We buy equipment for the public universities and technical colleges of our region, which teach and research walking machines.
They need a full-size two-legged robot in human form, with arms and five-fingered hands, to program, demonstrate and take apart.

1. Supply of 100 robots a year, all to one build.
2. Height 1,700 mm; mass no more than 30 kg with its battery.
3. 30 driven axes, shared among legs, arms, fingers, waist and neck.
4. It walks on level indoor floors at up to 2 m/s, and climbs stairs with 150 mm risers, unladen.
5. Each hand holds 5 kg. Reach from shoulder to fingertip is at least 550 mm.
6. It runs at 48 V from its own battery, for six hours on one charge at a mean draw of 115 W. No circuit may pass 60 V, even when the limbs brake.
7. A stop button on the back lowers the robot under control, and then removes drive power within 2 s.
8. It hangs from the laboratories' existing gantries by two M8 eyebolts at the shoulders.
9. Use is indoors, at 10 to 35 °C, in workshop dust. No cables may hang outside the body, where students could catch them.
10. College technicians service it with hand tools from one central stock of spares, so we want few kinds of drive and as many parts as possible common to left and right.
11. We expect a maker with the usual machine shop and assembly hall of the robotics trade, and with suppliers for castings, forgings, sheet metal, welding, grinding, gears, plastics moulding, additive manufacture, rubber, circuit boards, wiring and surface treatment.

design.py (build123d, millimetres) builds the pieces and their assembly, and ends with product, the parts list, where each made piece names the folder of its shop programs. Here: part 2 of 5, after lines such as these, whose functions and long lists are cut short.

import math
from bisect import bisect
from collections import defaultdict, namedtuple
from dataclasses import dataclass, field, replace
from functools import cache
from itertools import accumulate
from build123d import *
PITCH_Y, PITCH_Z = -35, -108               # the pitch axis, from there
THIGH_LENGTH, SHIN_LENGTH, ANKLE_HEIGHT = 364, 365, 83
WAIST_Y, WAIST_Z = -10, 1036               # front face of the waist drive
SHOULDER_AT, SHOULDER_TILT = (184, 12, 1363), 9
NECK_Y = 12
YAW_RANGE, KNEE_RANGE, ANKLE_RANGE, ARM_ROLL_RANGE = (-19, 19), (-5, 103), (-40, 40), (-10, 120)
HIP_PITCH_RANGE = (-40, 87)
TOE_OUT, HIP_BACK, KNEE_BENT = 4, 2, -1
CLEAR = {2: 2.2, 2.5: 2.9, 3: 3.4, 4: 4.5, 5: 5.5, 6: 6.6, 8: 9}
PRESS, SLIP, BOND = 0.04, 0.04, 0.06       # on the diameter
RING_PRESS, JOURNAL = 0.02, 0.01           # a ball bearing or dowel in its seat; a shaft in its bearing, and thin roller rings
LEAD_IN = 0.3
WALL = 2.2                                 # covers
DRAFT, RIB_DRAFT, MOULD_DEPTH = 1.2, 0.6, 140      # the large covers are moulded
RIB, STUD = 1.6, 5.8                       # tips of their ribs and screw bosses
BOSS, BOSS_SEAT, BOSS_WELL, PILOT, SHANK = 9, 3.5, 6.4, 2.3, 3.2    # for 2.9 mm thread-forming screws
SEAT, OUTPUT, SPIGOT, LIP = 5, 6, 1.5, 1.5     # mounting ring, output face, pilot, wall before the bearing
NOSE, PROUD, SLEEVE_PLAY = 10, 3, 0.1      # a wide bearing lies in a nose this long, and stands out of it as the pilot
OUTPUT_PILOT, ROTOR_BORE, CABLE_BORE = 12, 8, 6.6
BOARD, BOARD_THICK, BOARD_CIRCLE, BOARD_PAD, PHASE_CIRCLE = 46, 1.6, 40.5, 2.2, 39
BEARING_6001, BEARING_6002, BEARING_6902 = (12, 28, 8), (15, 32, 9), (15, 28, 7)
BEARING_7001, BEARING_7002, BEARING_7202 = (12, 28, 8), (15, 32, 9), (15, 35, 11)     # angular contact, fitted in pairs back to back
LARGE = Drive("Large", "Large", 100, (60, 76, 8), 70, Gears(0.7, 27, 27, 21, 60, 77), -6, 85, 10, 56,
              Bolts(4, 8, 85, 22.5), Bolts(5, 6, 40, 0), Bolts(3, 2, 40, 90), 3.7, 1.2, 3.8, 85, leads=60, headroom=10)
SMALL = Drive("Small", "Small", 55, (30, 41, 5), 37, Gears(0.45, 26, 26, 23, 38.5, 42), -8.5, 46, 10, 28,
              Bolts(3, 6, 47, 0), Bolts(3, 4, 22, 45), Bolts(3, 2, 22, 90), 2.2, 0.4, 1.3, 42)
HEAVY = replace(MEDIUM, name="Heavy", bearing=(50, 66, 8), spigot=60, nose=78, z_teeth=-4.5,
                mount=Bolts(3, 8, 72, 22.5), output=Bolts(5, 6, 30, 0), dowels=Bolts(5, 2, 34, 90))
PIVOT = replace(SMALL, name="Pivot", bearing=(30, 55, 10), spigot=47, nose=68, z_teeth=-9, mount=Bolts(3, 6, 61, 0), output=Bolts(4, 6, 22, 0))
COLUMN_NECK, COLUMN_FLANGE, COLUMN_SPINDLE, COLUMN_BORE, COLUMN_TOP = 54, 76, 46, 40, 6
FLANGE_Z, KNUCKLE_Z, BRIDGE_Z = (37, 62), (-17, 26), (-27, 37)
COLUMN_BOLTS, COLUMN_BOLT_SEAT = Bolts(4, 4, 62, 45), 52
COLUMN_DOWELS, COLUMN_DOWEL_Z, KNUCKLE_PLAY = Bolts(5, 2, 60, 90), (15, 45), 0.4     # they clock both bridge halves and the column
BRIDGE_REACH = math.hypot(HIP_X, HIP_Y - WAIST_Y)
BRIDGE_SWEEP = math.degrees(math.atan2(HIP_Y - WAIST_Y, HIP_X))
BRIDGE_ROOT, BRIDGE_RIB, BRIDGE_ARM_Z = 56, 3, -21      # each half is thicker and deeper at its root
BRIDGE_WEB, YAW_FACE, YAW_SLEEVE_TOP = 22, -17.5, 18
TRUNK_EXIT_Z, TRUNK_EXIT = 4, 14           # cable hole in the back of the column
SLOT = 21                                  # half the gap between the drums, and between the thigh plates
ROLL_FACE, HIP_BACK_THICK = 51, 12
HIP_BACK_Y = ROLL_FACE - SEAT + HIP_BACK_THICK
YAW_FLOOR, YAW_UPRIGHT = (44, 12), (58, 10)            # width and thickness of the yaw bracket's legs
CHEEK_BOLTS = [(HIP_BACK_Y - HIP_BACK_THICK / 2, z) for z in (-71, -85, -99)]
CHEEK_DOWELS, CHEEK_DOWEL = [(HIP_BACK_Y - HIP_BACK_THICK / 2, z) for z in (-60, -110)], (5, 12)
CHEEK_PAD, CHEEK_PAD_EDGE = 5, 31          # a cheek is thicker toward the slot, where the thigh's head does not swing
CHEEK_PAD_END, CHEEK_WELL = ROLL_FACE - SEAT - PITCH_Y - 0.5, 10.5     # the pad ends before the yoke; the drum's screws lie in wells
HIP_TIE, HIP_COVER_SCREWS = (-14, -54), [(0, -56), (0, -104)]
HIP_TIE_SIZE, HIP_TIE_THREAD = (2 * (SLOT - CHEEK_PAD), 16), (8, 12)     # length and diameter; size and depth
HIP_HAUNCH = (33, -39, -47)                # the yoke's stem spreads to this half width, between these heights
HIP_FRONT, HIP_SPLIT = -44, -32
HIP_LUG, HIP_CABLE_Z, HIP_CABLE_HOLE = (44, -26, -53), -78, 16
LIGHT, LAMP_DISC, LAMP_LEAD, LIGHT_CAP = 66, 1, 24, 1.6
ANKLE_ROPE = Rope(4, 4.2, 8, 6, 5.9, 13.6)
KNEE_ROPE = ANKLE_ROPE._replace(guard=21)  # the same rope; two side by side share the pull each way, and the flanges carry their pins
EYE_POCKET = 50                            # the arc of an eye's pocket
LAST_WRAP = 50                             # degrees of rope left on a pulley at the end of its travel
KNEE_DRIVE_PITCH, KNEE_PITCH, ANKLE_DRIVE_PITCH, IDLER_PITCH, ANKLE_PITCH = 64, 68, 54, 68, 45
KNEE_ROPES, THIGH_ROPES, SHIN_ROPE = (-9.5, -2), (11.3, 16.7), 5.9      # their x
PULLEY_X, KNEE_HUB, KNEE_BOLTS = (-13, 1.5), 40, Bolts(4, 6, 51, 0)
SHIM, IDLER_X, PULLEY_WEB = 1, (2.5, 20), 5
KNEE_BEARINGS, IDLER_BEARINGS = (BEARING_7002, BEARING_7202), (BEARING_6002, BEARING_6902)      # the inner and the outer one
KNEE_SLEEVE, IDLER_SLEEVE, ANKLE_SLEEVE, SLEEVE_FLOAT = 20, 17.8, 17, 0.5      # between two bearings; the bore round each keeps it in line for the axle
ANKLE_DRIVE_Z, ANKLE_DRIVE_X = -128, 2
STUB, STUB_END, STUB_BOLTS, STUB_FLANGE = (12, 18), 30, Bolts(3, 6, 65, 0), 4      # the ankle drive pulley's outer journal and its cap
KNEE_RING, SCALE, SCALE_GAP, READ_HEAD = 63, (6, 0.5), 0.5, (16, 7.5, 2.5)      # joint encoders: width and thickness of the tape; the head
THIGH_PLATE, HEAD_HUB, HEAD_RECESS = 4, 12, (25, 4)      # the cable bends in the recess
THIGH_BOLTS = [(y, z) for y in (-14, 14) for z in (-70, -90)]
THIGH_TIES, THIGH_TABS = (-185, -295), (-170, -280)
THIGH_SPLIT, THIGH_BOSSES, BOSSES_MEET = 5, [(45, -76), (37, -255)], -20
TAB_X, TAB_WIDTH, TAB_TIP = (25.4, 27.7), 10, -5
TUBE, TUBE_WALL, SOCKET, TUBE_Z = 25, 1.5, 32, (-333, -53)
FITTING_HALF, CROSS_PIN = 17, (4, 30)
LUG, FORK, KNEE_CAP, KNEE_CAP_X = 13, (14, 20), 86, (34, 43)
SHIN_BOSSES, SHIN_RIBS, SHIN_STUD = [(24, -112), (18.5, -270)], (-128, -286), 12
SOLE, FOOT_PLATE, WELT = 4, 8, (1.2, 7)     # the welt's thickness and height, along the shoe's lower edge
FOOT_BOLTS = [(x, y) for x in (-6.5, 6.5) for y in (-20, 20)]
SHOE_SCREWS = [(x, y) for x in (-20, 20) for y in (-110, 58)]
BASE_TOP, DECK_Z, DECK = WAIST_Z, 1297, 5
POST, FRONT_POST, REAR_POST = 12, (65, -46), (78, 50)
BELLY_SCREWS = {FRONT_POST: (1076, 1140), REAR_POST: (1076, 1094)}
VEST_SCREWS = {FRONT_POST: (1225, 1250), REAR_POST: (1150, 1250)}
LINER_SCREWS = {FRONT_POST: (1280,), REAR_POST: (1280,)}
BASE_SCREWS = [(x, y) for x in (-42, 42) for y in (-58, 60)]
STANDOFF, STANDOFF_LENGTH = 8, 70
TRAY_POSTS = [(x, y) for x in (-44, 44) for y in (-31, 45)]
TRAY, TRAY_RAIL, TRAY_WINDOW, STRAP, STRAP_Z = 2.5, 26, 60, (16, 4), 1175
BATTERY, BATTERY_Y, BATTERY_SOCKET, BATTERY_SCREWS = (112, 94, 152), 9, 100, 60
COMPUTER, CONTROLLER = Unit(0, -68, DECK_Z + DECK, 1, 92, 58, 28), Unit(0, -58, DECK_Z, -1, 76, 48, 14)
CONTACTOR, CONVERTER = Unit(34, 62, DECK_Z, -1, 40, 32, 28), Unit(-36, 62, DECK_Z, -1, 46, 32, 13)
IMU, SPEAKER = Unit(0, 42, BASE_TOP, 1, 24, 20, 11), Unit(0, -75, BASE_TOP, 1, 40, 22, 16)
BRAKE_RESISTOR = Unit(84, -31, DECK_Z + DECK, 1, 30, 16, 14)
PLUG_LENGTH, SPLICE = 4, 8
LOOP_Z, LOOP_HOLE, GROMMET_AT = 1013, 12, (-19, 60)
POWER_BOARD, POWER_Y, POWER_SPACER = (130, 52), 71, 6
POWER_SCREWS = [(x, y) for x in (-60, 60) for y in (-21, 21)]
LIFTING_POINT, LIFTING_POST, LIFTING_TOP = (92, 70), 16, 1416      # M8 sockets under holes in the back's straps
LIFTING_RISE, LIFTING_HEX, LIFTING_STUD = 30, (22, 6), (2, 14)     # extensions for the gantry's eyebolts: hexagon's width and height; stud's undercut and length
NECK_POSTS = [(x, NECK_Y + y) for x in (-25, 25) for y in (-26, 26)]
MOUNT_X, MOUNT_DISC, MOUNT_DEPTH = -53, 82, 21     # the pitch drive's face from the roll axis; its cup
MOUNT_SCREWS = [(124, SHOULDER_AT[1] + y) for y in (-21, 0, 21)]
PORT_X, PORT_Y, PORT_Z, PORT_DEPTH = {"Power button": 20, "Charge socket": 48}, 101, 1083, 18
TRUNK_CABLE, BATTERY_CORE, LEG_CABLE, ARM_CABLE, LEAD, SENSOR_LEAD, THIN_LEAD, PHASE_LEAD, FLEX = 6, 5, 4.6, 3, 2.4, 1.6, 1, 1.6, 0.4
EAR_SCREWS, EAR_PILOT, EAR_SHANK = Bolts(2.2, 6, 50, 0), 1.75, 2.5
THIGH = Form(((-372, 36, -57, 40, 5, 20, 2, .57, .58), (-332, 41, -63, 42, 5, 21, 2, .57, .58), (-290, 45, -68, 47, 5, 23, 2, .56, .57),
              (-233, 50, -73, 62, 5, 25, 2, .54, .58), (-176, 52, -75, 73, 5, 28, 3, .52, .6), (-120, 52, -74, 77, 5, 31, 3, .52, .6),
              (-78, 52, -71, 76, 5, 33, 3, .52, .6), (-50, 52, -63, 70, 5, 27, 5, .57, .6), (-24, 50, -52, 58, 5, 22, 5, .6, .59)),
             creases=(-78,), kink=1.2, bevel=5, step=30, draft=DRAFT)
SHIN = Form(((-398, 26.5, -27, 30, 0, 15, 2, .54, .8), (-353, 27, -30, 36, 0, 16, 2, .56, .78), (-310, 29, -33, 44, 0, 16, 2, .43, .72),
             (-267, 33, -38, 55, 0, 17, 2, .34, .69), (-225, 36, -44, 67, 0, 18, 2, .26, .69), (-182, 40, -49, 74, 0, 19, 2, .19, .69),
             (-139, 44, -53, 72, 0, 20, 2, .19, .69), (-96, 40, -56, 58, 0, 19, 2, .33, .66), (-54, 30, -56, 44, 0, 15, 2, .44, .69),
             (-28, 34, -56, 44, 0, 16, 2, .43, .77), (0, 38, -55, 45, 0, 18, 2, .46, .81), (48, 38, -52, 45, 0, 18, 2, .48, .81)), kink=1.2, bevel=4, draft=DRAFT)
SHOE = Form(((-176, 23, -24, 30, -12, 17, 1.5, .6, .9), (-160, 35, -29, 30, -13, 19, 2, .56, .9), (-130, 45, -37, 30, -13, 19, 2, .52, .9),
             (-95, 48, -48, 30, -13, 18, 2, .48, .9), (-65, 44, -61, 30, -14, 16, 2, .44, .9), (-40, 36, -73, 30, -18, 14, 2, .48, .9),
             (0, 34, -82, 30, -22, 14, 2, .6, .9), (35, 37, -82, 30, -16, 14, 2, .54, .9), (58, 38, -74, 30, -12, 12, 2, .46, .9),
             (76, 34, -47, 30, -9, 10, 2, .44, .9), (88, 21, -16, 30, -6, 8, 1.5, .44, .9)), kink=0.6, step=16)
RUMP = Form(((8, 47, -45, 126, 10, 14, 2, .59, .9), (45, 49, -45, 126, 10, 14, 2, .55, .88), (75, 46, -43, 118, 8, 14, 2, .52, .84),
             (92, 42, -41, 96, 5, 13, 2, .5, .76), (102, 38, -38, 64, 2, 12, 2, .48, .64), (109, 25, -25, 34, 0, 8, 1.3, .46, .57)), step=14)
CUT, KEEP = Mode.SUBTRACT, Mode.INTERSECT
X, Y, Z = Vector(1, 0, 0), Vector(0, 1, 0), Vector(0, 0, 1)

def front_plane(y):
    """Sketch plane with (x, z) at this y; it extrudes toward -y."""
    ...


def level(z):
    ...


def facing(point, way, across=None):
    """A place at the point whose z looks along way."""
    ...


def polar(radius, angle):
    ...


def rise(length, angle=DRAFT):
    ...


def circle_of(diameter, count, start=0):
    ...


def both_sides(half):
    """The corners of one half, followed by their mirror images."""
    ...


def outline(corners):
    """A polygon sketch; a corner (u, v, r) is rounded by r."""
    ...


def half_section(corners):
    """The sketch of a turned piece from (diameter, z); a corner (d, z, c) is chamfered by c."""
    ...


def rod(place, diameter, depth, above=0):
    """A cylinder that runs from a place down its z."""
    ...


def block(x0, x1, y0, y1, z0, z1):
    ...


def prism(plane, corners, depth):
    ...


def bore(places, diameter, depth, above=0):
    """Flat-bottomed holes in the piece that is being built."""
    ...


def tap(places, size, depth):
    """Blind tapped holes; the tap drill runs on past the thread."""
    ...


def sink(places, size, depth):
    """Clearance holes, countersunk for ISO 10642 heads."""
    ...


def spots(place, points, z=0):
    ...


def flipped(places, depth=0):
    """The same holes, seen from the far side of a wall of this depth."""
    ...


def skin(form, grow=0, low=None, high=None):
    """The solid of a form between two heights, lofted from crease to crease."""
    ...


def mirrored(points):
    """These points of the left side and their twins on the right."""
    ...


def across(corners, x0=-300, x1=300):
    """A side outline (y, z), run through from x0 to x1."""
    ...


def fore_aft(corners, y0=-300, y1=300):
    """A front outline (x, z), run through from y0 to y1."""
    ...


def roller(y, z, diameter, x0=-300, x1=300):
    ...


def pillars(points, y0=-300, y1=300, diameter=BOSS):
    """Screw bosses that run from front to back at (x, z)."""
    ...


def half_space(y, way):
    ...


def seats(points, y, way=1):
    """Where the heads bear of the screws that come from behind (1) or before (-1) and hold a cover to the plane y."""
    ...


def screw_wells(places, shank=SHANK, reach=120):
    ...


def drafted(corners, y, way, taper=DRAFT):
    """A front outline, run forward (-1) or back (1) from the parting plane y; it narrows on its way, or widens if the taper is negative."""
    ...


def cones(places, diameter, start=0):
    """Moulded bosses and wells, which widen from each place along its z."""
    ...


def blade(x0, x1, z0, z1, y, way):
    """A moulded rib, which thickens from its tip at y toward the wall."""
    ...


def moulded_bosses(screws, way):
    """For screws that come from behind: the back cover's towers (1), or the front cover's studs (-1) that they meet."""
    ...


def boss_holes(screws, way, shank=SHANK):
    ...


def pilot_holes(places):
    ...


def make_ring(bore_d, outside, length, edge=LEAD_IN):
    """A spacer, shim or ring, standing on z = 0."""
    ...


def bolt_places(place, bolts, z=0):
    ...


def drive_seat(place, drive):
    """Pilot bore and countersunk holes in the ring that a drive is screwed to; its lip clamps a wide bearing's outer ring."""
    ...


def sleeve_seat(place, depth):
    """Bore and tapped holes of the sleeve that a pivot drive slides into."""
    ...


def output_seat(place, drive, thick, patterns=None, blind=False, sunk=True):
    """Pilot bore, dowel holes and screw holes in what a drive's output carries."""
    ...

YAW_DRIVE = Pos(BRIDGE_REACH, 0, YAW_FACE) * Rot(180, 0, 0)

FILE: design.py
def make_bridge(side):
    """Half of the pelvis, from the column along x to a yaw drive. The left has the middle knuckle, the right the two outer ones."""
    half, root, (low, high), floor = BRIDGE_WEB / 2, COLUMN_FLANGE / 2 + 1, KNUCKLE_Z, BRIDGE_Z[0]
    sleeve, land = BRIDGE_REACH - PIVOT.nose / 2 - 1, YAW_FACE + NOSE
    arm = [(root, 55), (sleeve, 32), (sleeve, YAW_SLEEVE_TOP, 6.5), (BRIDGE_REACH + 40, YAW_SLEEVE_TOP), (BRIDGE_REACH + 40, floor)]
    if side > 0:
        knuckle, flank = 73, [*arm, (root, floor), (root, low + KNUCKLE_PLAY), (-root, low + KNUCKLE_PLAY), (-root, high), (root, high)]
    else:
        knuckle, flank = 71, [*arm, (-root, floor), (-root, low), (root + 6, low, 6.5), (root + 6, high, 6.5), (-root, high),
                              (-root, BRIDGE_Z[1]), (root, BRIDGE_Z[1])]
    web = [(0, half), (BRIDGE_REACH, half), (BRIDGE_REACH, -half), (BRIDGE_ROOT + 4, -half), (BRIDGE_ROOT, -half - BRIDGE_RIB), (0, -half - BRIDGE_RIB)]
    column = Rot(0, 0, -BRIDGE_SWEEP if side > 0 else BRIDGE_SWEEP - 180)
    with BuildPart() as bridge:
        with BuildSketch(level(floor)) as plan:
            Circle(knuckle / 2)
            add(outline([(x, side * y) for x, y in web]))
            with Locations((BRIDGE_REACH, 0)):
                Circle(PIVOT.nose / 2)
            fillet([v for v in plan.vertices() if abs(v.Y) > 1 and abs(v.X - BRIDGE_ROOT) > 0.1], 10)
        extrude(amount=90)
        extrude(Plane.XZ * outline(flank), amount=50, both=True, mode=KEEP)
        pocket = outline([(52, -14, 6.5), (76, -14, 6.5), (76, 28, 6.5), (52, 40, 6.5)])     # from behind
        extrude(front_plane(side * half) * pocket, amount=side * 16, mode=CUT)
        add([block(x, BRIDGE_REACH + 40, -40, 40, floor, z) for x, z in ((BRIDGE_ROOT, BRIDGE_ARM_Z), (sleeve, land))], mode=CUT)
        sleeve_seat(YAW_DRIVE, 40)
        bore([Pos(0, 0, BRIDGE_Z[1])], COLUMN_SPINDLE, 70)
        if side > 0:
            tap(bolt_places(column, COLUMN_BOLTS, high), COLUMN_BOLTS.size, 11)
            bore(bolt_places(column, COLUMN_DOWELS, high), COLUMN_DOWELS.size - RING_PRESS, high - COLUMN_DOWEL_Z[0] + 1)
            bore([column * facing((0, root, TRUNK_EXIT_Z), Y)], TRUNK_EXIT, 25)
        else:
            bore(bolt_places(column, COLUMN_BOLTS, BRIDGE_Z[1]), CLEAR[COLUMN_BOLTS.size], BRIDGE_Z[1] - high)
            bore(bolt_places(column, COLUMN_DOWELS, BRIDGE_Z[1]), COLUMN_DOWELS.size - RING_PRESS, BRIDGE_Z[1] - high)
    return bridge.part


# ---------------------------------------------------------------- hip

YAW_OUTPUT = Pos(0, 0, YAW_FACE) * Rot(180, 0, 0)
ROLL_DRIVE = facing((0, ROLL_FACE, 0), -Y, X)


def make_yaw_bracket():
    """The angle between the outputs of the yaw and roll drives."""
    under, face, (width, floor), (disc, upright) = YAW_FACE - OUTPUT, ROLL_FACE - OUTPUT, YAW_FLOOR, YAW_UPRIGHT
    with BuildPart() as bracket:
        with BuildSketch(level(under)):
            Circle(width / 2)
            Rectangle(width, face, align=(Align.CENTER, Align.MIN))
        extrude(amount=-floor)
        with BuildSketch(front_plane(face)) as plan:
            Circle(disc / 2)
            Rectangle(width, floor - under, align=(Align.CENTER, Align.MAX))
            fillet([v for v in plan.vertices() if -22 < v.Y < -5], 8)
        extrude(amount=upright)
        output_seat(YAW_OUTPUT, PIVOT, floor, sunk=False)
        output_seat(ROLL_DRIVE, HEAVY, upright)
    return bracket.part


def cheek_holes(x, points=CHEEK_BOLTS):
    return [facing((x, y, z), X * x) for y, z in points]


def make_hip_yoke():
    """The back of the hip's yoke, in the roll drive's frame: a cup for the drive and a stem for the two cheeks."""
    back, here, (wide, high, low) = SEAT - HIP_BACK_THICK, ROLL_DRIVE.inverse(), HIP_HAUNCH
    with BuildPart() as yoke:
        with BuildSketch(level(back)) as plan:
            Circle(HEAVY.nose / 2 + 2.5)
            add(outline(both_sides([(wide, 0), (wide, high, 12), (SLOT, low, 9), (SLOT, -116)])))
            fillet([v for v in plan.vertices() if abs(abs(v.X) - wide) < 0.01 and v.Y > high + 10], 9)
        extrude(amount=HIP_BACK_THICK)
        bore([Pos()], HEAVY.nose + 0.4, -back)
        drive_seat(Pos(), HEAVY)
        bore([Pos(0, HIP_CABLE_Z, SEAT)], HIP_CABLE_HOLE, HIP_BACK_THICK)
        bore([here * p for x in (SLOT, -SLOT) for p in cheek_holes(x, CHEEK_DOWELS)], CHEEK_DOWEL[0] - RING_PRESS, 10)
        tap([here * p for x in (SLOT, -SLOT) for p in cheek_holes(x)], 5, 9)
        tap(flipped(spots(Pos(), HIP_COVER_SCREWS, back)), 3, 7.5)
    return yoke.part


def drum_place(way):
    """The outer (1) or inner (-1) drum, its output toward the slot and its cable ports toward the back."""
    return facing((way * (SLOT + SEAT), PITCH_Y, PITCH_Z), -way * X, way * Z)


def make_hip_cheek(way):
    """Carries a drum, and lies in that drum's frame; the two hands differ in the side that is countersunk."""
    def here(y, z):
        return way * (z - PITCH_Z), y - PITCH_Y

    with BuildPart() as cheek:
        with BuildSketch() as plan:
            Circle(LARGE.diameter / 2)
            add(outline([here(-50, -76), (*here(-19, -44), 10), (*here(-9, -44), 10), (*here(3, -54), 15),
                         (*here(HIP_BACK_Y, -54), 4), (*here(HIP_BACK_Y, -116), 4), here(-10, -136)]))
            fillet([v for v in plan.vertices() if abs(math.hypot(v.X, v.Y) - LARGE.diameter / 2) < 0.01 and v.Y > 0], 6)
            add(outline([(*here(16, -66), 4), (*here(38, -68), 4), (*here(38, -108), 4), (*here(24, -112), 4)]), mode=CUT)
            with Locations([here(*p) for p in CHEEK_BOLTS]):
                Circle(CLEAR[5] / 2, mode=CUT)
            with Locations(here(*HIP_TIE)):
                Circle(CLEAR[HIP_TIE_THREAD[0]] / 2, mode=CUT)
            with Locations([here(*p) for p in CHEEK_DOWELS]):
                Circle((CHEEK_DOWEL[0] + SLIP) / 2, mode=CUT)
        extrude(amount=SEAT + CHEEK_PAD)
        swing = Rot(0, 0, way * HIP_PITCH_RANGE[0]) * block(-100, 100, -100, CHEEK_PAD_EDGE, SEAT, 20)
        add([swing, block(-100, 100, CHEEK_PAD_END, 100, SEAT, 20)], mode=CUT)
        drive_seat(Pos(), LARGE)
        bore([Pos(0, 0, SEAT)], LARGE.spigot, 0, CHEEK_PAD)
        bore(bolt_places(Pos(), LARGE.mount, SEAT), CHEEK_WELL, 0, CHEEK_PAD)
    return cheek.part


def make_tie(length, diameter=12, size=5, depth=None):
    """A spacer that is tapped at both ends."""
    with BuildPart() as tie:
        revolve(half_section([(0, 0), (diameter, 0, LEAD_IN), (diameter, length, LEAD_IN), (0, length)]), Axis.Z)
        tap([Pos(0, 0, length), Rot(180, 0, 0)], size, depth or 2 * size)
    return tie.part


def hip_body(wall):
    """Rump, neck and barrel of the hip, less a wall."""
    with BuildPart() as body:
        add(Rot(-90, 0, 0) * skin(RUMP, -wall, RUMP.rows[0][0] + wall, RUMP.rows[-1][0] - wall))
        neck = both_sides([(39 - wall, -8), (42 - wall, -36), (56 - wall, -62), (56 - wall, -90)])
        add(fore_aft(neck, HIP_FRONT + 7 + wall, 20 - wall))
        front = -HIP_FRONT - wall
        barrel = [(0, front), (74 - wall, front), (79 - 2 * wall, front - 3), (86 - 1.5 * wall, 20), (88.4 - 1.5 * wall, 0),
                  (86 - 1.5 * wall, -20), (0, -20)]
        revolve(Rot(90, 0, 0) * Rot(0, 0, -90) * half_section(barrel), Axis.Y)
    return body.part


@cache
def hip_shell():
    """The left hip's cover. The bridge comes in through a window on its inner side."""
    window = [(-1.5, 60), (-6, 20), (-20, -44), (-36, -44), (-80, -60), (-80, 60)]     # room for the bridge in roll
    web = Rot(0, 0, BRIDGE_SWEEP - YAW_RANGE[0]) * block(-70, -30, -BRIDGE_WEB / 2 - 0.8, BRIDGE_WEB / 2, BRIDGE_Z[0] - 1, 50)     # and in yaw
    notch = [(12, 60), (4, 20), (-20, 5), (-60, 15), (-60, 60)]     # for the leg's supply cable, which stands still while the cover rolls
    brow = [(HIP_FRONT + 7.5, -43), (HIP_FRONT + 5, -47), (HIP_FRONT + 5, -62), (HIP_FRONT + 7.5, -62)]
    underside = [(0, -130), (120, -114), (120, -150), (0, -150)]
    with BuildPart() as room:
        add(hip_body(WALL))
        add([*pillars(HIP_COVER_SCREWS, HIP_BACK_Y), *(rod(p, BOSS - 0.6, BOSS_SEAT, 12) for p in hip_face_screws())], mode=CUT)
    with BuildPart() as shell:
        add(hip_body(0))
        add(across(brow, -44, 44))
        add(room.part, mode=CUT)
        add([fore_aft(notch, -16, 17), block(30, 70, 14, 42, -5, -3.4)], mode=CUT)
        add([roller(PITCH_Y, PITCH_Z, LARGE.diameter + 1), fore_aft(window, HIP_SPLIT, 13), web, across(underside),
             block(-32, 32, 0, HIP_BACK_Y + 2, -140, -108), block(-70, 70, 0, 37, -116, -96)], mode=CUT)
    return shell.part


def handed(part, side):
    """The left piece, or its mirror image for the right."""
    return part if side > 0 else mirror(part, Plane.YZ)


def hip_cover_screws():
    return seats(HIP_COVER_SCREWS, HIP_BACK_Y)


def hip_face_screws():
    return [facing((s * (HIP_LUG[0] + BOSS_SEAT), *HIP_LUG[1:]), s * X) for s in (1, -1)]


def hip_front():
    """All that belongs to the face: it takes the top of the barrel as far as this is widest, so that both pieces draw off the yaw drive."""
    return across([(-100, -150), (HIP_SPLIT, -150), (HIP_SPLIT, -4), (-2, -4), (-2, 100), (-100, 100)])


def make_hip_cover(side):
    with BuildPart() as cover:
        add(hip_shell())
        add(hip_front(), mode=CUT)
        screw_wells(hip_cover_screws(), CLEAR[3])
        screw_wells(hip_face_screws())
    return handed(cover.part, side)


def make_hip_face(side):
    """The front of the hip, which carries the light ring; two lugs reach back into the cover."""
    x, y, z = HIP_LUG
    lug = [(HIP_FRONT + 8, z - 4), (y + 4, z - 4, 3), (y + 4, z + 4, 3), (HIP_FRONT + 8, z + 4)]
    with BuildPart() as face:
        add(hip_shell())
        add(hip_front(), mode=KEEP)
        add(on_both_flanks(lug, x - 7, x))
        pilot_holes(hip_face_screws())
        bore([facing((0, HIP_FRONT, -LAMP_LEAD), -Y)], 5, WALL)
    return handed(face.part, side)


def make_light_ring(diameter):
    """The diffuser over a ring of lamps."""
    with BuildPart() as ring:
        revolve(half_section([(diameter - 9, 0), (diameter, 0), (diameter, 3, 0.8), (diameter - 9, 3, 0.8)]), Axis.Z)
    return ring.part


def make_lamp_disc():
    with BuildPart() as disc:
        add(make_ring(20, LIGHT, LAMP_DISC, 0))
        bore(bolt_places(Pos(), EAR_SCREWS, LAMP_DISC), EAR_SHANK, LAMP_DISC)
    return disc.part


def make_light_cap(diameter, boss, screws=None):
    """The dished cap inside a light ring."""
    with BuildPart() as cap:
        revolve(half_section([(0, 0), (diameter - 9.6, 0), (diameter - 9.6, LIGHT_CAP), (boss + 5, LIGHT_CAP), (boss + 2, 4), (boss - 2, 4),
                              (boss - 6, 1.8), (boss - 9, 1.8), (boss - 14, 3), (0, 3.4)]), Axis.Z)
        if screws:
            bore(bolt_places(Pos(), screws, LIGHT_CAP), EAR_SHANK, LIGHT_CAP)
    return cap.part


# ---------------------------------------------------------------- tendon drives

def grooves(rope, pitch, rim, *heights):
    """The corners of a groove at each height, in a pulley's section, rising in z."""
    edges = [(z - rope.groove / 2, z + rope.groove / 2) for z in heights]
    return [corner for low, high in edges for corner in ((rim, low), (pitch - rope.d, low), (pitch - rope.d, high), (rim, high))]


def anchor(rope, pitch, z, angle, way=1):
    """Where a rope's eye hangs on a dowel that crosses both flanges: over the rope (1), or in a pocket under it (-1)."""
    return Rot(0, 0, angle) * facing((pitch / 2 + way * rope.off, 0, z), Z, -way * Y)


KNEE_MIDDLE, KNEE_STAGE, ANKLE_STAGE = sum(KNEE_RANGE) / 2, KNEE_PITCH / KNEE_DRIVE_PITCH, IDLER_PITCH / ANKLE_DRIVE_PITCH
FROM_MIDDLE = KNEE_BENT - KNEE_MIDDLE

# The opposed ropes of knee and shin meet in one eye, on the side away from the other pulley.
KNEE_DRIVE_ANCHORS = [anchor(KNEE_ROPE, KNEE_DRIVE_PITCH, x, 90) for x in KNEE_ROPES]
KNEE_ANCHORS = [anchor(KNEE_ROPE, KNEE_PITCH, x, -90 - KNEE_MIDDLE) for x in KNEE_ROPES]
SHIN_ANCHOR, FOOT_ANCHOR = (anchor(ANKLE_ROPE, ANKLE_PITCH, SHIN_ROPE, angle) for angle in (90 + KNEE_MIDDLE, -90))

# The idler turns by knee and ankle together, more than half a turn: the two ropes above it pass each other, each to a pin of its own.
IDLER_SWING = KNEE_RANGE[1] - KNEE_MIDDLE + ANKLE_RANGE[1]
IDLER_ENDS = (-LAST_WRAP - IDLER_SWING, 180 + LAST_WRAP + IDLER_SWING)
ANKLE_DRIVE_ENDS = (LAST_WRAP + IDLER_SWING * ANKLE_STAGE, 180 - LAST_WRAP - IDLER_SWING * ANKLE_STAGE)


def sunk_anchors(pitch, ends, side=1):
    """The pins of the back and the front rope; these change places in the right leg, which so takes the same pulleys."""
    return [anchor(ANKLE_ROPE, pitch, x, angle, -1) for x, angle in zip(THIGH_ROPES[::side], ends)]


def make_rope_eye(rope):
    with BuildPart() as eye:
        add(Pos(0, 0, -rope.d / 2) * make_ring(rope.pin, rope.eye, rope.d, 0))
        add(half_space(rope.d / 2 + 0.5 - rope.off, -1), mode=CUT)
    return eye.part


def pocket_centres(anchors):
    """Centres of the arcs of the eyes' pockets, on their lower flanks."""
    return [p * Pos(0, ANKLE_ROPE.eye / 2 + 0.2 - EYE_POCKET / 2, -ANKLE_ROPE.groove / 2) for p in anchors]


def anchor_holes(rope, anchors, pockets=False):
    bore(anchors, rope.pin - RING_PRESS, 30, 30)
    if pockets:
        bore(pocket_centres(anchors), EYE_POCKET, 0, rope.groove)


def make_knee_drive_pulley():
    """On the inner drum's output; z is the leg's x."""
    face, (inner, outer), rim = OUTPUT - SLOT - SEAT, PULLEY_X, KNEE_DRIVE_PITCH + KNEE_ROPE.guard
    with BuildPart() as pulley:
        revolve(half_section([(OUTPUT_PILOT, face, LEAD_IN), (58, face, LEAD_IN), (58, inner), (rim, inner, 0.5),
                              *grooves(KNEE_ROPE, KNEE_DRIVE_PITCH, rim, *KNEE_ROPES), (rim, outer, 0.5),
                              (51, outer, 0.5), (51, face + PULLEY_WEB), (OUTPUT_PILOT, face + PULLEY_WEB)]), Axis.Z)
        output_seat(Pos(0, 0, face - OUTPUT), LARGE, PULLEY_WEB, sunk=False)
        anchor_holes(KNEE_ROPE, KNEE_DRIVE_ANCHORS[:1])
    return pulley.part


def two_seats(bearings, low, high, sleeve=0):
    """The corners of a bore with a bearing at each end and a shoulder between, falling in z; a web centres the sleeve, if there is one."""
    lower, upper = (bearing[1] - RING_PRESS for bearing in bearings)
    floor, top, web, relief = low + bearings[0][2], high - bearings[1][2], sleeve + SLEEVE_FLOAT, 0.3
    middle = [(upper - 3, top - relief), (web, top - relief), (web, floor + relief), (lower - 3, floor + relief)] if sleeve else []
    return [(upper, high, LEAD_IN), (upper, top), (upper - 3, top), *middle, (lower - 3, floor), (lower, floor), (lower, low, LEAD_IN)]


def make_knee_pulley():
    """Screwed to the shin; both knee bearings sit in it."""
    face, (inner, outer), rim = SHIM - SLOT, PULLEY_X, KNEE_PITCH + KNEE_ROPE.guard
    with BuildPart() as pulley:
        revolve(half_section([(KNEE_HUB - SLIP, face, 0.5), (KNEE_HUB - SLIP, inner), (rim, inner, 0.5),
                              *grooves(KNEE_ROPE, KNEE_PITCH, rim, *KNEE_ROPES), (rim, outer, 0.5),
                              *two_seats(KNEE_BEARINGS, face, outer, KNEE_SLEEVE)]), Axis.Z)
        tap(flipped(bolt_places(Pos(), KNEE_BOLTS, inner)), KNEE_BOLTS.size, 10)
        bore(spots(Pos(), circle_of(KNEE_BOLTS.circle, KNEE_BOLTS.count, 30), outer), 10, outer - inner)
        anchor_holes(KNEE_ROPE, [KNEE_ANCHORS[0], Rot(0, 0, 2 * KNEE_MIDDLE) * KNEE_ANCHORS[0]])      # one for either leg
    return pulley.part


def make_knee_idler():
    """Turns freely on the knee axle and hands the ankle's drive from thigh to shin."""
    (inner, outer), rope, rim = IDLER_X, ANKLE_ROPE, IDLER_PITCH + ANKLE_ROPE.guard
    with BuildPart() as idler:
        revolve(half_section([(rim, inner, LEAD_IN), *grooves(rope, ANKLE_PITCH, rim, SHIN_ROPE), *grooves(rope, IDLER_PITCH, rim, *THIGH_ROPES),
                              (rim, outer, LEAD_IN), *two_seats(IDLER_BEARINGS, inner, outer, IDLER_SLEEVE)]), Axis.Z)
        anchor_holes(rope, [SHIN_ANCHOR, Rot(0, 0, -2 * KNEE_MIDDLE) * SHIN_ANCHOR])      # one for either leg
        anchor_holes(rope, sunk_anchors(IDLER_PITCH, IDLER_ENDS), pockets=True)
    return idler.part


def make_ankle_drive_pulley():
    """Runs between the drive's bearing and, on a stub that is pressed into its bore, a second one on the outer side plate."""
    face, outer, rim, seat = ANKLE_DRIVE_X + OUTPUT, IDLER_X[1], ANKLE_DRIVE_PITCH + ANKLE_ROPE.guard, STUB[0] - RING_PRESS
    with BuildPart() as pulley:
        revolve(half_section([(seat, face, LEAD_IN), (rim, face, LEAD_IN), *grooves(ANKLE_ROPE, ANKLE_DRIVE_PITCH, rim, *THIGH_ROPES),
                              (rim, outer, LEAD_IN), (seat, outer, LEAD_IN)]), Axis.Z)
        bore(bolt_places(Pos(), SMALL.dowels, outer), SMALL.dowels.size, outer - face)
        sink(bolt_places(Pos(), SMALL.output, outer), SMALL.output.size, outer - face)
        anchor_holes(ANKLE_ROPE, sunk_anchors(ANKLE_DRIVE_PITCH, ANKLE_DRIVE_ENDS), pockets=True)
    return pulley.part


def make_stub_cap():
    """Holds the ankle drive pulley's outer bearing; it centres itself on the stub before its screws are tightened."""
    seat, floor, flange = BEARING_6001[1] - RING_PRESS, BEARING_6001[2] - THIGH_PLATE, STUB_BOLTS.circle + 6
    hub, lip = BEARING_6001[1] + 6, BEARING_6001[1] - 3
    with BuildPart() as cap:
        revolve(half_section([(seat, -THIGH_PLATE, LEAD_IN), (hub, -THIGH_PLATE, LEAD_IN), (hub, 0), (flange, 0, LEAD_IN), (flange, STUB_FLANGE, LEAD_IN),
                              (hub, STUB_FLANGE), (hub, floor + 1.5, LEAD_IN), (lip, floor + 1.5), (lip, floor), (seat, floor)]), Axis.Z)
        bore(bolt_places(Pos(), STUB_BOLTS, STUB_FLANGE), CLEAR[STUB_BOLTS.size], STUB_FLANGE)
        bore(spots(Pos(), circle_of(51, STUB_BOLTS.count, 30), STUB_FLANGE), 12, STUB_FLANGE)
    return cap.part


KNEE_TENDON = (KNEE_DRIVE_PITCH, KNEE_PITCH, THIGH_LENGTH, 240)       # upper and lower pitch, span, place of the tensioners
THIGH_TENDON = (ANKLE_DRIVE_PITCH, IDLER_PITCH, THIGH_LENGTH + ANKLE_DRIVE_Z, 118)
SHIN_TENDON = (ANKLE_PITCH, ANKLE_PITCH, SHIN_LENGTH, 185)


def strand_lean(upper, lower, span, _):
    return math.degrees(math.asin((lower - upper) / 2 / span))


def make_tendon(tendon, rope):
    """Two opposed ropes, eye to eye on the pins of both pulleys; the upper pulley is at the origin."""
    (upper, lower, span, _), lean = tendon, strand_lean(*tendon)
    with BuildPart() as ropes:
        with BuildLine() as path:
            top = CenterArc((0, 0), upper / 2, lean, 180 - 2 * lean)
            bottom = CenterArc((0, -span), lower / 2, 180 - lean, 180 + 2 * lean)
            strand = Line(top @ 1, bottom @ 0)
            Line(bottom @ 1, top @ 0)
        with BuildSketch(Plane(strand @ 0, x_dir=Z, z_dir=strand % 0)):
            Circle(rope.d / 2)
        sweep(path=path.wire())
    return ropes.part


def make_thigh_tendon():
    """The ankle's back and front rope, side by side, from their pins on the drive pulley to those on the idler."""
    (upper, lower, span, _), apart = THIGH_TENDON, THIGH_ROPES[1] - THIGH_ROPES[0]
    with BuildPart() as ropes:
        for way, start, end in zip((1, -1), ANKLE_DRIVE_ENDS, IDLER_ENDS):
            start, leaves = start + FROM_MIDDLE * ANKLE_STAGE, 90 - way * (90 - strand_lean(*THIGH_TENDON))
            with BuildLine(level(-way * apart / 2)) as path:
                top = CenterArc((0, 0), upper / 2, start, leaves - start)
                bottom = CenterArc((0, -span), lower / 2, leaves, end + FROM_MIDDLE - leaves)
                Line(top @ 1, bottom @ 0)
            with BuildSketch(Plane(path.wire() @ 0, x_dir=-way * Z, z_dir=path.wire() % 0)):
                Circle(ANKLE_ROPE.d / 2)
            sweep(path=path.wire())
    return ropes.part


def tensioner_places(tendon, turn=0, lift=0):
    """The back and the front one, when the lower pulley has turned this far from where they are level; lift moves both up."""
    upper, lower, _, down = tendon
    travel = math.radians(turn) * lower / 2
    return [Rot(0, 0, s * strand_lean(*tendon)) * facing((s * upper / 2, s * travel + lift - down, 0), Y, X) for s in (1, -1)]


def make_tensioner(rope):
    """A turnbuckle with a lock nut at each end."""
    with BuildPart() as barrel:
        Cylinder(rope.d / 2 + 1, 36)
        for z, length in ((-14, 3), (-9, 18), (11, 3)):
            with BuildSketch(level(z)):
                RegularPolygon(rope.d, 6, major_radius=False)
            extrude(amount=length)
        Hole(rope.d / 2)
    return barrel.part


def make_axle(diameter, grip):
    """A headed pin that stops just short of its cap, so that the screw clamps the stack."""
    with BuildPart() as axle:
        revolve(half_section([(0, 2), (diameter + 7, 2, 0.5), (diameter + 7, 0), (diameter - 0.02, 0), (diameter - 0.02, 0.3 - grip, 1), (0, 0.3 - grip)]), Axis.Z)
        tap(flipped([Pos(0, 0, 0.3 - grip)]), 5, 11)
    return axle.part


def make_axle_cap():
    with BuildPart() as cap:
        revolve(half_section([(CLEAR[5], 0), (21, 0), (21, 3.5, 1), (CLEAR[5], 3.5)]), Axis.Z)
        sink([Pos(0, 0, 3.5)], 5, 3.5)
    return cap.part


def make_sleeve(bearings, outside, span):
    """Lies between the inner rings of two bearings that are this wide over both."""
    return make_ring(bearings[0][0] + 0.1, outside, span - sum(bearing[2] for bearing in bearings), 0)


def make_knee_shim():
    return make_ring(BEARING_6902[0] + 0.1, IDLER_SLEEVE, SHIM, 0)


def make_ankle_bush():
    """Goes in through the fork's cheek from outside, and bears on an inner ring."""
    return make_ring(BEARING_7001[0] + 0.01, ANKLE_SLEEVE - 0.03, FORK[1] - LUG)


def make_scale(diameter, sweep):
    """A joint encoder's tape, bonded round the top of this diameter."""
    width, thick = SCALE
    with BuildPart() as tape:
        revolve(Rot(0, 0, 90 - sweep / 2) * half_section([(diameter, 0), (diameter + 2 * thick, 0), (diameter + 2 * thick, width), (diameter, width)]), Axis.Z, sweep)
    return tape.part


def make_read_head():
    """Reads the tape that runs under its face y = 0."""
    length, width, thick = READ_HEAD
    with BuildPart() as head:
        Box(length, thick, width, align=(Align.CENTER, Align.MIN, Align.MIN))
    return head.part


def read_head_place(diameter, x):
    return Pos(0, diameter / 2 + SCALE[1] + SCALE_GAP, x + SCALE[0] - READ_HEAD[1])

# ---------------------------------------------------------------- thigh, shin and foot
# The flat frame pieces lie in the leg's side plane: their x is its y, their y its z, their z its x.

SIDE = Plane.YZ.location
ANKLE_DRIVE = Pos(0, ANKLE_DRIVE_Z, ANKLE_DRIVE_X)


def make_thigh_head():
    """The crank on the outer drum's output; lower down it carries the side plates and the ankle drive."""
    face, shoulder, land = SLOT + SEAT - OUTPUT, -61, -96
    with BuildPart() as head:
        with BuildSketch(level(ANKLE_DRIVE_X)):
            SlotCenterPoint((0, ANKLE_DRIVE_Z / 2), (0, 0), 58)
        extrude(amount=SLOT - ANKLE_DRIVE_X)
        add([block(-40, 40, shoulder, 40, 0, face - HEAD_HUB), block(-40, 40, shoulder, 40, face, 30),
             block(-40, 40, -170, land, ANKLE_DRIVE_X + SEAT, 30)], mode=CUT)
        output_seat(Pos(0, 0, face + OUTPUT) * Rot(180, 0, 0), LARGE, HEAD_HUB)
        drive_seat(ANKLE_DRIVE, SMALL)
        bore(spots(Pos(), THIGH_BOLTS, SLOT), CLEAR[5], 20)
        bore([Pos(0, -80, SLOT)], 18, 20)
        bore(flipped([Pos(0, 0, face - HEAD_HUB)]), *HEAD_RECESS)
    return head.part


def make_thigh_plate():
    with BuildPart() as plate:
        with BuildSketch():
            add(outline(both_sides([(22, -60, 6), (38, ANKLE_DRIVE_Z, 60), (25, -190, 100), (19, -THIGH_LENGTH - 19, 18)])))
            with Locations((0, ANKLE_DRIVE_Z)):
                Circle(SMALL.diameter / 2 + 1, mode=CUT)
            with Locations((0, -232)):
                SlotOverall(70, 22, rotation=90, mode=CUT)
            with Locations((0, -316)):
                Circle(8, mode=CUT)
        extrude(amount=THIGH_PLATE)
        bore(spots(Pos(), [*THIGH_BOLTS, *((0, z) for z in THIGH_TIES)], THIGH_PLATE), CLEAR[5], THIGH_PLATE)
        bore(spots(Pos(), [(0, z) for z in THIGH_TABS], THIGH_PLATE) + bolt_places(Pos(0, ANKLE_DRIVE_Z), STUB_BOLTS, THIGH_PLATE), 3, THIGH_PLATE)
        bore([Pos(0, -THIGH_LENGTH, THIGH_PLATE)], BEARING_6002[0], THIGH_PLATE)
    return plate.part


def make_knee_fitting():
    face, mouth, half = SHIM - SLOT, TUBE_Z[1] - SOCKET, FITTING_HALF
    with BuildPart() as fitting:
        with BuildSketch(level(face)) as plan:
            Circle(KNEE_RING / 2)
            Rectangle(2 * half, -mouth, align=(Align.CENTER, Align.MAX))
            fillet([v for v in plan.vertices() if -40 < v.Y < -10], 12)
        extrude(amount=PULLEY_X[0] - face)
        add(block(-half, half, mouth, -46, face, 16))
        bore([Pos()], KNEE_HUB, -face)
        sink(flipped(bolt_places(Pos(), KNEE_BOLTS, face)), KNEE_BOLTS.size, 10)
        bore([facing((0, mouth, 0), -Y)], TUBE + 0.1, SOCKET)
        bore([Pos(0, mouth + SOCKET / 2, 16)], CROSS_PIN[0], 40)
    return fitting.part


def make_tube(diameter, ends, socket, pin, bosses):
    with BuildPart() as tube:
        with BuildSketch(level(ends[0])):
            Circle(diameter / 2)
            Circle(diameter / 2 - TUBE_WALL, mode=CUT)
        extrude(amount=ends[1] - ends[0])
        add([roller(0, z, pin) for z in (ends[0] + socket / 2, ends[1] - socket / 2)], mode=CUT)
        pilot_holes(collar_screw(diameter, bosses))
    return tube.part


def make_ankle_fork():
    """The origin is on the ankle's axis."""
    mouth, half = SHIN_LENGTH + TUBE_Z[0] + SOCKET, FITTING_HALF
    with BuildPart() as fork:
        with BuildSketch():
            Circle(half)
            Rectangle(2 * half, mouth, align=(Align.CENTER, Align.MIN))
        extrude(amount=FORK[1], both=True)
        add(across([(-30, -FORK[0]), (28, -FORK[0], 4.5), (28, FORK[0], 4.5), (-30, FORK[0])]), mode=CUT)
        bore([Pos(0, 0, FORK[1])], ANKLE_SLEEVE, 2 * FORK[1])
        bore([facing((0, mouth, 0), Y)], TUBE + 0.1, SOCKET)
        bore([Pos(0, mouth - SOCKET / 2, FORK[1])], CROSS_PIN[0], 2 * FORK[1])
    return fork.part


FOOT_TOP, ANKLE_RING = SOLE + FOOT_PLATE - ANKLE_HEIGHT, ANKLE_PITCH + ANKLE_ROPE.d


def make_ankle_block():
    """Stands on the foot plate, holds both ankle bearings, and has the rope's sector on one side."""
    radius, sector, flank = ANKLE_RING / 2, SHIN_ROPE - 2.8, 48
    nose = both_sides([polar(radius, flank - 90), (0, -radius / math.cos(math.radians(flank)), 5)])
    with BuildPart() as lug:
        with BuildSketch(level(-LUG)) as plan:
            Circle(radius)
            add(outline(both_sides([(15, 0), (15, -50, 10), (28, -60, 3), (28, FOOT_TOP)])))
            fillet([v for v in plan.vertices() if -22 < v.Y < -15], 8)
        extrude(amount=2 * LUG)
        with BuildSketch(level(sector)):
            Rectangle(80, 112)
            Circle(radius, mode=CUT)
            add(outline(nose), mode=CUT)
        extrude(amount=LUG, mode=CUT)
        revolve(half_section(grooves(ANKLE_ROPE, ANKLE_PITCH, 77, SHIN_ROPE)), Axis.Z, mode=CUT)
        for diameter, depth in ((BEARING_7001[1] - RING_PRESS, BEARING_7001[2]), (BEARING_7001[1] - 3, BEARING_7001[2] + 0.5), (ANKLE_SLEEVE + SLEEVE_FLOAT, LUG)):
            bore([Pos(0, 0, LUG), *flipped([Pos(0, 0, -LUG)])], diameter, depth)
        tap([facing((y, FOOT_TOP, x), -Y) for x, y in FOOT_BOLTS], 5, 10)
        anchor_holes(ANKLE_ROPE, [FOOT_ANCHOR])
    return lug.part


def footprint(inset):
    """The sole's outline, this far inside the shoe's."""
    stations = ((-176, 23, 10), (-142, 45, 50), (-82, 50, 60), (-28, 32, 70), (62, 40, 40), (88, 27, 14))
    return outline(both_sides([(half - inset, min(max(y, inset - 176), 88 - inset), r) for y, half, r in stations]))


def make_foot_plate():
    with BuildPart() as plate:
        with BuildSketch():
            add(footprint(5))
            for y, width, length in ((-86, 40, 32), (-141, 48, 38), (56, 24, 36)):
                with Locations((0, y)):
                    RectangleRounded(width, length, 11, mode=CUT)
        extrude(amount=FOOT_PLATE)
        sink(flipped(spots(Pos(), FOOT_BOLTS)), 5, FOOT_PLATE)
        bore(flipped(spots(Pos(), SHOE_SCREWS)), SHANK, FOOT_PLATE)
    return plate.part


def make_sole():
    with BuildPart() as sole:
        extrude(footprint(0), amount=SOLE)
        bore(spots(Pos(), SHOE_SCREWS, SOLE), 8, SOLE)
    return sole.part


def make_shoe():
    """z = 0 is the floor."""
    lying, plate = Rot(-90, 0, 0), SOLE + FOOT_PLATE
    opening = [(-44, 100), (-40, 73), (-22, 48, 20), (2, 39, 30), (32, 48, 30), (56, 68), (90, 68), (90, 100)]
    arch = [(-200, -50), (-200, SOLE + 0.5), (-68, SOLE + 0.5, 30), (-24, 23, 45), (62, SOLE + 0.5, 60), (120, SOLE + 0.5), (120, -50)]
    toe = [(-182, 13), (-158, 37), (-200, 37), (-200, 13)]
    with BuildPart() as room:
        add(lying * skin(SHOE, -WALL, -176 + WALL, 88 - WALL))
        add(across(shifted(toe, 3)), mode=CUT)
        bore(spots(Pos(), SHOE_SCREWS, plate), BOSS, 0, 90)
    with BuildPart() as shoe:
        add(lying * skin(SHOE))
        add(lying * skin(SHOE, WELT[0], -176 - WELT[0], 88 + WELT[0]) & Pos(0, 0, WELT[1]) * across(arch))
        add(room.part, mode=CUT)
        add([across(opening), across(arch), across(toe)], mode=CUT)
        bore(flipped(spots(Pos(), SHOE_SCREWS, plate)), PILOT, 10)
    return shoe.part


@cache
def thigh_pad(grow, inset):
    """The raised panel round the back of the upper thigh."""
    edge = [(-30 + inset, -10), (-44 + inset, -80, 20), (-42 + inset, -180 + inset / 2, 25), (THIGH_SPLIT, -214 + inset), (120, -200 + inset), (120, -10)]
    with BuildPart() as pad:
        add(skin(THIGH, grow, -230, -26))
        add(across(edge), mode=KEEP)
    return pad.part


def thigh_ends():
    """What the thigh's covers give up for the hip drums and the knee."""
    knee, drum, cap = -THIGH_LENGTH, LARGE.diameter / 2 + 2, KNEE_CAP / 2 + 2
    top = [(-120, -27), (-30, -29.5), (-10, 1.2 - drum), (THIGH_SPLIT, -drum - 0.4), (33, -drum - 1), (120, -108), (120, 0), (-120, 0)]
    hem = [(-120, knee - 7), (-52, knee - 5), (-32, knee + 31), (-10, knee + cap - 1.4), (THIGH_SPLIT, knee + cap + 0.4), (28, knee + cap + 1),
           (120, knee + 160), (120, knee - 20), (-120, knee - 20)]
    return [across(top), roller(0, 0, 2 * drum), across(hem), roller(0, knee, 2 * cap)]


def thigh_screws():
    return seats(mirrored(THIGH_BOSSES), BOSSES_MEET)


def tab_screws():
    return [facing((s * (TAB_X[1] + rise(3 - TAB_TIP, RIB_DRAFT)), 0, z), s * X) for s in (1, -1) for z in THIGH_TABS]


@cache
def solid_thigh(way):
    """The front (-1) or back (1) half, before it is hollowed."""
    with BuildPart() as half:
        add(skin(THIGH))
        add(thigh_pad(3.5, 0))
        add(half_space(THIGH_SPLIT, -way), mode=CUT)
        if way > 0:
            add(thigh_ends(), mode=CUT)
            add([tower & half_space(THIGH_SPLIT, -1) for tower in moulded_bosses(thigh_screws(), way)])
            add(cones(thigh_screws(), BOSS_WELL), mode=CUT)
    return half.part


@cache
def moulded_thigh(way):
    """The back half has four tabs that slip over the side plates."""
    tabs = [blade(*sorted(s * x for x in TAB_X), z - TAB_WIDTH / 2, z + TAB_WIDTH / 2, TAB_TIP, way) for s in (1, -1) for z in THIGH_TABS if way > 0]
    with BuildPart() as room:
        add(skin(THIGH, -2, -374, -22))
        add(thigh_pad(1.5, WALL))
        add([*moulded_bosses(thigh_screws(), way), *tabs], mode=CUT)
        add([blade(*sorted((x, 2 * x)), z - RIB / 2, z + RIB / 2, (THIGH_SPLIT if way > 0 else BOSSES_MEET) + way, way)
             for x, z in mirrored(THIGH_BOSSES)], mode=CUT)
    with BuildPart() as half:
        add(solid_thigh(way))
        add(room.part, mode=CUT)
        if way > 0:
            add([tab & half_space(THIGH_SPLIT, -1) for tab in tabs])
        else:
            add(thigh_ends(), mode=CUT)
        boss_holes(thigh_screws(), way)
    return half.part


def make_thigh_back():
    with BuildPart() as half:
        add(moulded_thigh(1))
        bore(tab_screws(), CLEAR[3], 3)
    return half.part


def tube_collars(tube, bosses):
    """Split collars round a limb's tube, with a screw boss on each side."""
    return [*pillars(mirrored(bosses)), *(rod(Pos(0, 0, z + 6), tube + 8, 12) for _, z in bosses),
            *(block(-60, 60, -3, 3, z - 3, z + 3) for _, z in bosses)]


def collar_screw(tube, bosses):
    """The screw that fixes a cover's upper collar to the tube."""
    return seats([(0, bosses[0][1])], tube / 2)


def shin_brim():
    return across([(-120, -12), (-50, -10.5), (-31, 24), (18, -30), (120, -162), (120, 70), (-120, 70)])


@cache
def solid_shin(way):
    """A sleeve that leaves the calf free, and the drum that the knee caps lie on."""
    ankle = -SHIN_LENGTH
    front = [(34.5, -234), (33.2, -222), (33, -145, 100), (30.4, -96), (24, -50, 30), (28, -30), (37, 0), (60, 4), (60, 60)]
    back = [(35, -232), (34, -219), (28, -204, 20), (0, -192, 40)]
    fork = [(-60, ankle + 30), (-29, ankle + 8, 20), (-24, ankle - 29, 24), (26, ankle - 29, 24), (36, ankle + 14, 20), (70, ankle + 40),
            (70, ankle - 60), (-60, ankle - 60)]
    with BuildPart() as sleeve:
        add(skin(SHIN))
        add(drafted(both_sides([(60, -410), (60, -240), *(back if way > 0 else front)]), 0, way), mode=KEEP)
    with BuildPart() as half:
        add(skin(SHIN, -1.2, -250, 6))
        add(sleeve.part)
        add([shin_brim(), across(fork), drafted(both_sides([(15.5, ankle - 50), (15.5, ankle + 21.5, 7)]), 0, way, -DRAFT)], mode=CUT)
        add(roller(0, 0, KNEE_CAP - 4, -45, 45))
        add(block(-60, 60, -60, 60, -KNEE_CAP / 2, 50) - knee_cheeks(KNEE_CAP_X[0]), mode=CUT)
        add(half_space(0, -way), mode=CUT)
        if way > 0:
            add([tower & half_space(0, -1) for tower in moulded_bosses(shin_screws(), way)])
            add(cones(shin_screws() + tube_screw(), BOSS_WELL), mode=CUT)
    return half.part


def knee_cheeks(half_width):
    """The room between two drafted faces at the knee."""
    end = half_width - rise(70, RIB_DRAFT)
    return prism(level(-60), both_sides([(end, -70), (half_width, 0), (end, 70)]), 120)


def shin_screws():
    return seats(mirrored(SHIN_BOSSES), BOSSES_MEET)


def tube_screw():
    """Fixes the shin's back cover to the tube, through a stud that is slim enough to pass the tendon."""
    return [p * Pos(0, 0, SHIN_STUD) for p in collar_screw(TUBE, SHIN_BOSSES)]


def make_shin(way):
    """Two cross ribs, with gaps for the tendons and the encoder's lead, grip the tube."""
    near, far = (SHIN_ROPE + s * (ANKLE_ROPE.d / 2 + 1) for s in (-1, 1))
    ribs = [blade(*span, z - RIB / 2, z + RIB / 2, -way, way) for z in SHIN_RIBS for span in ((-60, -far), (-near, near), (far, 60))]
    stud = [*cones(tube_screw(), BOSS_WELL + 2 * RIB, -2.5), *cones(tube_screw(), STUD, -SHIN_STUD - BOSS_SEAT - 2)]
    with BuildPart() as room:
        add(skin(SHIN, -3.2, -400, 50))
        add([roller(0, 0, KNEE_CAP - 2, -40, 40) & shin_brim() & half_space(-30.5, 1), roller(0, 0, KNEE_CAP - 9, -40, 40)])
        add(roller(0, 0, KNEE_CAP - 2, -45, 45) - knee_cheeks(KNEE_CAP_X[0] - 2.8), mode=CUT)
        add([*ribs, *moulded_bosses(shin_screws(), way), *stud], mode=CUT)
        add([rod(Pos(0, 0, -90), TUBE, 210), Pos(0, 0, -SHIN_LENGTH) * (roller(0, 0, 23) & knee_cheeks(24.2))])
    with BuildPart() as half:
        add(solid_shin(way))
        add(room.part, mode=CUT)
        boss_holes(shin_screws(), way)
        if way > 0:
            bore(tube_screw(), SHANK, SHIN_STUD + BOSS_SEAT + 1)
    return half.part


def half_shell(shell, split_y, bosses, way):
    """The front (-1) or back (1) half of a limb's cover; the screws go in from behind."""
    with BuildPart() as half:
        add(shell)
        add(half_space(split_y, -way), mode=CUT)
        (screw_wells if way > 0 else pilot_holes)(seats(mirrored(bosses), split_y))
    return half.part


def make_knee_cap():
    high = KNEE_CAP_X[1] - KNEE_CAP_X[0]
    with BuildPart() as cap:
        revolve(half_section([(0, high), (KNEE_CAP - 4, high - 1), (KNEE_CAP, high - 3), (KNEE_CAP, 0), (KNEE_CAP - 12, 0),
                              (KNEE_CAP - 12, high - 3), (0, high - 2)]), Axis.Z)
    return cap.part


# ---------------------------------------------------------------- torso frame and electrics

WAIST_DRIVE = Pos(0, WAIST_Y, WAIST_Z) * Rot(180, 0, 0)
SHOULDER = Pos(*SHOULDER_AT) * Rot(0, -SHOULDER_TILT, 0)
PITCH_DRIVE = Pos(MOUNT_X, 0, 0) * SIDE
POSTS = mirrored([FRONT_POST, REAR_POST])
TRAY_Z, DECK_TOP = BASE_TOP + STANDOFF_LENGTH, DECK_Z + DECK
BATTERY_PLACE, BATTERY_PLUG = Pos(0, BATTERY_Y, TRAY_Z), facing((0, BATTERY[1] / 2, BATTERY_SOCKET), Y, X)
CHARGE_PLUG = facing((34, BATTERY[1] / 2, 40), Y, X)
PORTS = {name: facing((x, PORT_Y, PORT_Z), Y) for name, x in PORT_X.items()}


def lifting_places(z):
    return spots(Pos(), mirrored([LIFTING_POINT]), z)


def unit_ears(unit):
    return [(unit.x + s * (unit.length / 2 + 5), unit.y) for s in (1, -1)]


def unit_place(unit):
    return facing((unit.x, unit.y, unit.z), unit.way * Z, unit.way * X)


def socket_place(unit):
    return facing((0, unit.width / 2, 6), Y, X)


def make_plug():
    """A plug with one corner keyed; z = 0 is the socket's mouth."""
    with BuildPart() as plug:
        extrude(outline([(-8, -3.5), (8, -3.5), (8, 1), (5.5, 3.5), (-8, 3.5)]), amount=PLUG_LENGTH, both=True)
    return plug.part


def make_leg_splice():
    """The moulded rubber branch of the trunk cable; two ribs hold it in the column's foot."""
    rib, core = COLUMN_BORE + 0.8, COLUMN_BORE - 1
    with BuildPart() as splice:
        revolve(half_section([(0, 0), (core, 0), (rib, 1), (rib, 2), (core, 4), (rib, 5), (rib, 6), (core, SPLICE), (0, SPLICE)]), Axis.Z)
    return splice.part


def make_trunk_grommet():
    """Grips the cable's jacket, and its barb catches under the base plate; z = 0 is the plate's top."""
    # It is slit, so that it goes round the cable once this is threaded; the slit is not drawn
    flange, barb, tip = LOOP_HOLE + 4, LOOP_HOLE + 1.2, -SEAT - 1.5
    with BuildPart() as grommet:
        revolve(half_section([(TRUNK_CABLE, 2), (flange, 2, 0.5), (flange, 0), (LOOP_HOLE, 0), (LOOP_HOLE, -SEAT), (barb, -SEAT),
                              (LOOP_HOLE - 1, tip), (TRUNK_CABLE + 2, tip), (TRUNK_CABLE, 1 - SEAT)]), Axis.Z)
    return grommet.part


def make_unit(unit):
    """A cased electronic unit with two ears and a keyed socket at its back."""
    with BuildPart() as case:
        with BuildSketch():
            RectangleRounded(unit.length, unit.width, 3)
        extrude(amount=unit.high)
        with BuildSketch():
            SlotOverall(unit.length + 19, 9)
        extrude(amount=2)
        bore(spots(Pos(-unit.x, -unit.y), unit_ears(unit), 2), CLEAR[3], 2)
        add(socket_place(unit) * make_plug(), mode=CUT)
    return case.part


def make_base_plate():
    with BuildPart() as plate:
        with BuildSketch():
            add(outline(both_sides([(40, -88, 10), (74, -56, 10), (86, 57, 5), (48, 76, 10)])))
            with Locations(mirrored([(58, 2)])):
                SlotOverall(56, 24, rotation=90, mode=CUT)
        extrude(amount=SEAT)
        drive_seat(Pos(0, 0, SEAT - BASE_TOP) * WAIST_DRIVE, HEAVY)
        for points, diameter in ((POSTS, CLEAR[5]), (TRAY_POSTS + BASE_SCREWS, CLEAR[3]), (unit_ears(IMU) + unit_ears(SPEAKER), 3),
                                 ([GROMMET_AT], LOOP_HOLE)):
            bore(spots(Pos(), points, SEAT), diameter, SEAT)
    return plate.part


def make_shoulder_plate():
    ears = [p for unit in (COMPUTER, CONTROLLER, CONTACTOR, CONVERTER, BRAKE_RESISTOR) for p in unit_ears(unit)]
    with BuildPart() as plate:
        with BuildSketch():
            add(outline(both_sides([(56, -100, 12), (130, -17, 6), (130, 41, 6), (92, 98, 12)])))
            with Locations(mirrored([(72, 8)])):
                RectangleRounded(60, 52, 12, mode=CUT)
            with Locations((0, NECK_Y)):
                SlotOverall(52, 28, rotation=90, mode=CUT)
        extrude(amount=DECK)
        for points, diameter in ((POSTS + mirrored(MOUNT_SCREWS), CLEAR[5]), (NECK_POSTS, CLEAR[3]), (mirrored([LIFTING_POINT]), CLEAR[8]),
                                 (ears + [(x, y + POWER_Y) for x, y in POWER_SCREWS], 3)):
            bore(spots(Pos(), points, DECK), diameter, DECK)
    return plate.part


def post_screws(heights, post):
    """Covers are screwed to the rear posts from outside, and through the front posts from inside."""
    reach = POST / 2 + (BOSS_SEAT if post == REAR_POST else 0)
    return [facing((x, post[1] + reach, z), Y) for x, z in mirrored([(post[0], z) for z in heights[post]])]


def make_post(post):
    length = DECK_Z - BASE_TOP
    with BuildPart() as bar:
        Box(POST, POST, length, align=(Align.CENTER, Align.CENTER, Align.MIN))
        tap([Pos(0, 0, length), Rot(180, 0, 0)], 5, 10)
        heights = (*BELLY_SCREWS[post], *VEST_SCREWS[post], *LINER_SCREWS[post], *([STRAP_Z] if post == REAR_POST else []))
        bore([facing((0, POST / 2, z - BASE_TOP), Y) for z in heights], 3 if post == REAR_POST else SHANK, POST)
    return bar.part


def strap_screws():
    return [facing((x, REAR_POST[1] + POST / 2 + STRAP[1], z), Y) for x, z in mirrored([(REAR_POST[0], STRAP_Z), (BATTERY_SCREWS / 2, STRAP_Z)])]


def battery_threads():
    return [facing((s * BATTERY_SCREWS / 2, BATTERY[1] / 2, STRAP_Z - TRAY_Z), Y) for s in (1, -1)]


def make_battery_strap():
    """Closes the battery bay across the rear posts."""
    with BuildPart() as strap:
        with BuildSketch():
            RectangleRounded(2 * REAR_POST[0] + POST, STRAP[0], 3)
            with Locations(mirrored([(REAR_POST[0], 0), (BATTERY_SCREWS / 2, 0)])):
                Circle(CLEAR[3] / 2, mode=CUT)
        extrude(amount=STRAP[1])
    return strap.part


def make_battery_tray():
    inside = BATTERY[0] / 2 + 0.25
    with BuildPart() as tray:
        channel = [(inside + TRAY, 0, 2 * TRAY), (inside + TRAY, TRAY_RAIL), (inside, TRAY_RAIL), (inside, TRAY, TRAY)]
        extrude(Plane.XZ * outline(both_sides(channel)), amount=BATTERY[1] / 2, both=True)
        bore([Pos(0, 0, TRAY)], TRAY_WINDOW, TRAY)
        sink(spots(Pos(0, -BATTERY_Y), TRAY_POSTS, TRAY), 3, TRAY)
    return tray.part


def make_battery():
    """A hard case with two blind inserts; the upper socket is its output, the lower one takes the charger and the power button."""
    with BuildPart() as pack:
        with BuildSketch(Plane.XZ):
            with Locations((0, TRAY + BATTERY[2] / 2)):
                RectangleRounded(BATTERY[0], BATTERY[2], 5)
        extrude(amount=BATTERY[1] / 2, both=True)
        add([place * make_plug() for place in (BATTERY_PLUG, CHARGE_PLUG)], mode=CUT)
        tap(battery_threads(), 3, 7)
    return pack.part


def make_power_board():
    with BuildPart() as board:
        with BuildSketch():
            RectangleRounded(*POWER_BOARD, 3)
            with Locations(POWER_SCREWS):
                Circle(SHANK / 2, mode=CUT)
        extrude(amount=BOARD_THICK)
    return board.part


def make_lifting_extension():
    """Brings a lifting post's thread up through the back's strap, and seats an eyebolt's collar; z = 0 is the post's top."""
    (width, high), (undercut, stud) = LIFTING_HEX, LIFTING_STUD
    with BuildPart() as extension:
        revolve(half_section([(0, -stud), (8, -stud, 1), (8, -undercut), (6.4, -undercut), (6.4, 0), (LIFTING_POST, 0, LEAD_IN),
                              (LIFTING_POST, LIFTING_RISE), (0, LIFTING_RISE)]), Axis.Z)
        with BuildSketch(level(LIFTING_RISE - high)):
            RegularPolygon(width / 2, 6, major_radius=False)
        extrude(amount=high)
        tap([Pos(0, 0, LIFTING_RISE)], 8, 16)
    return extension.part
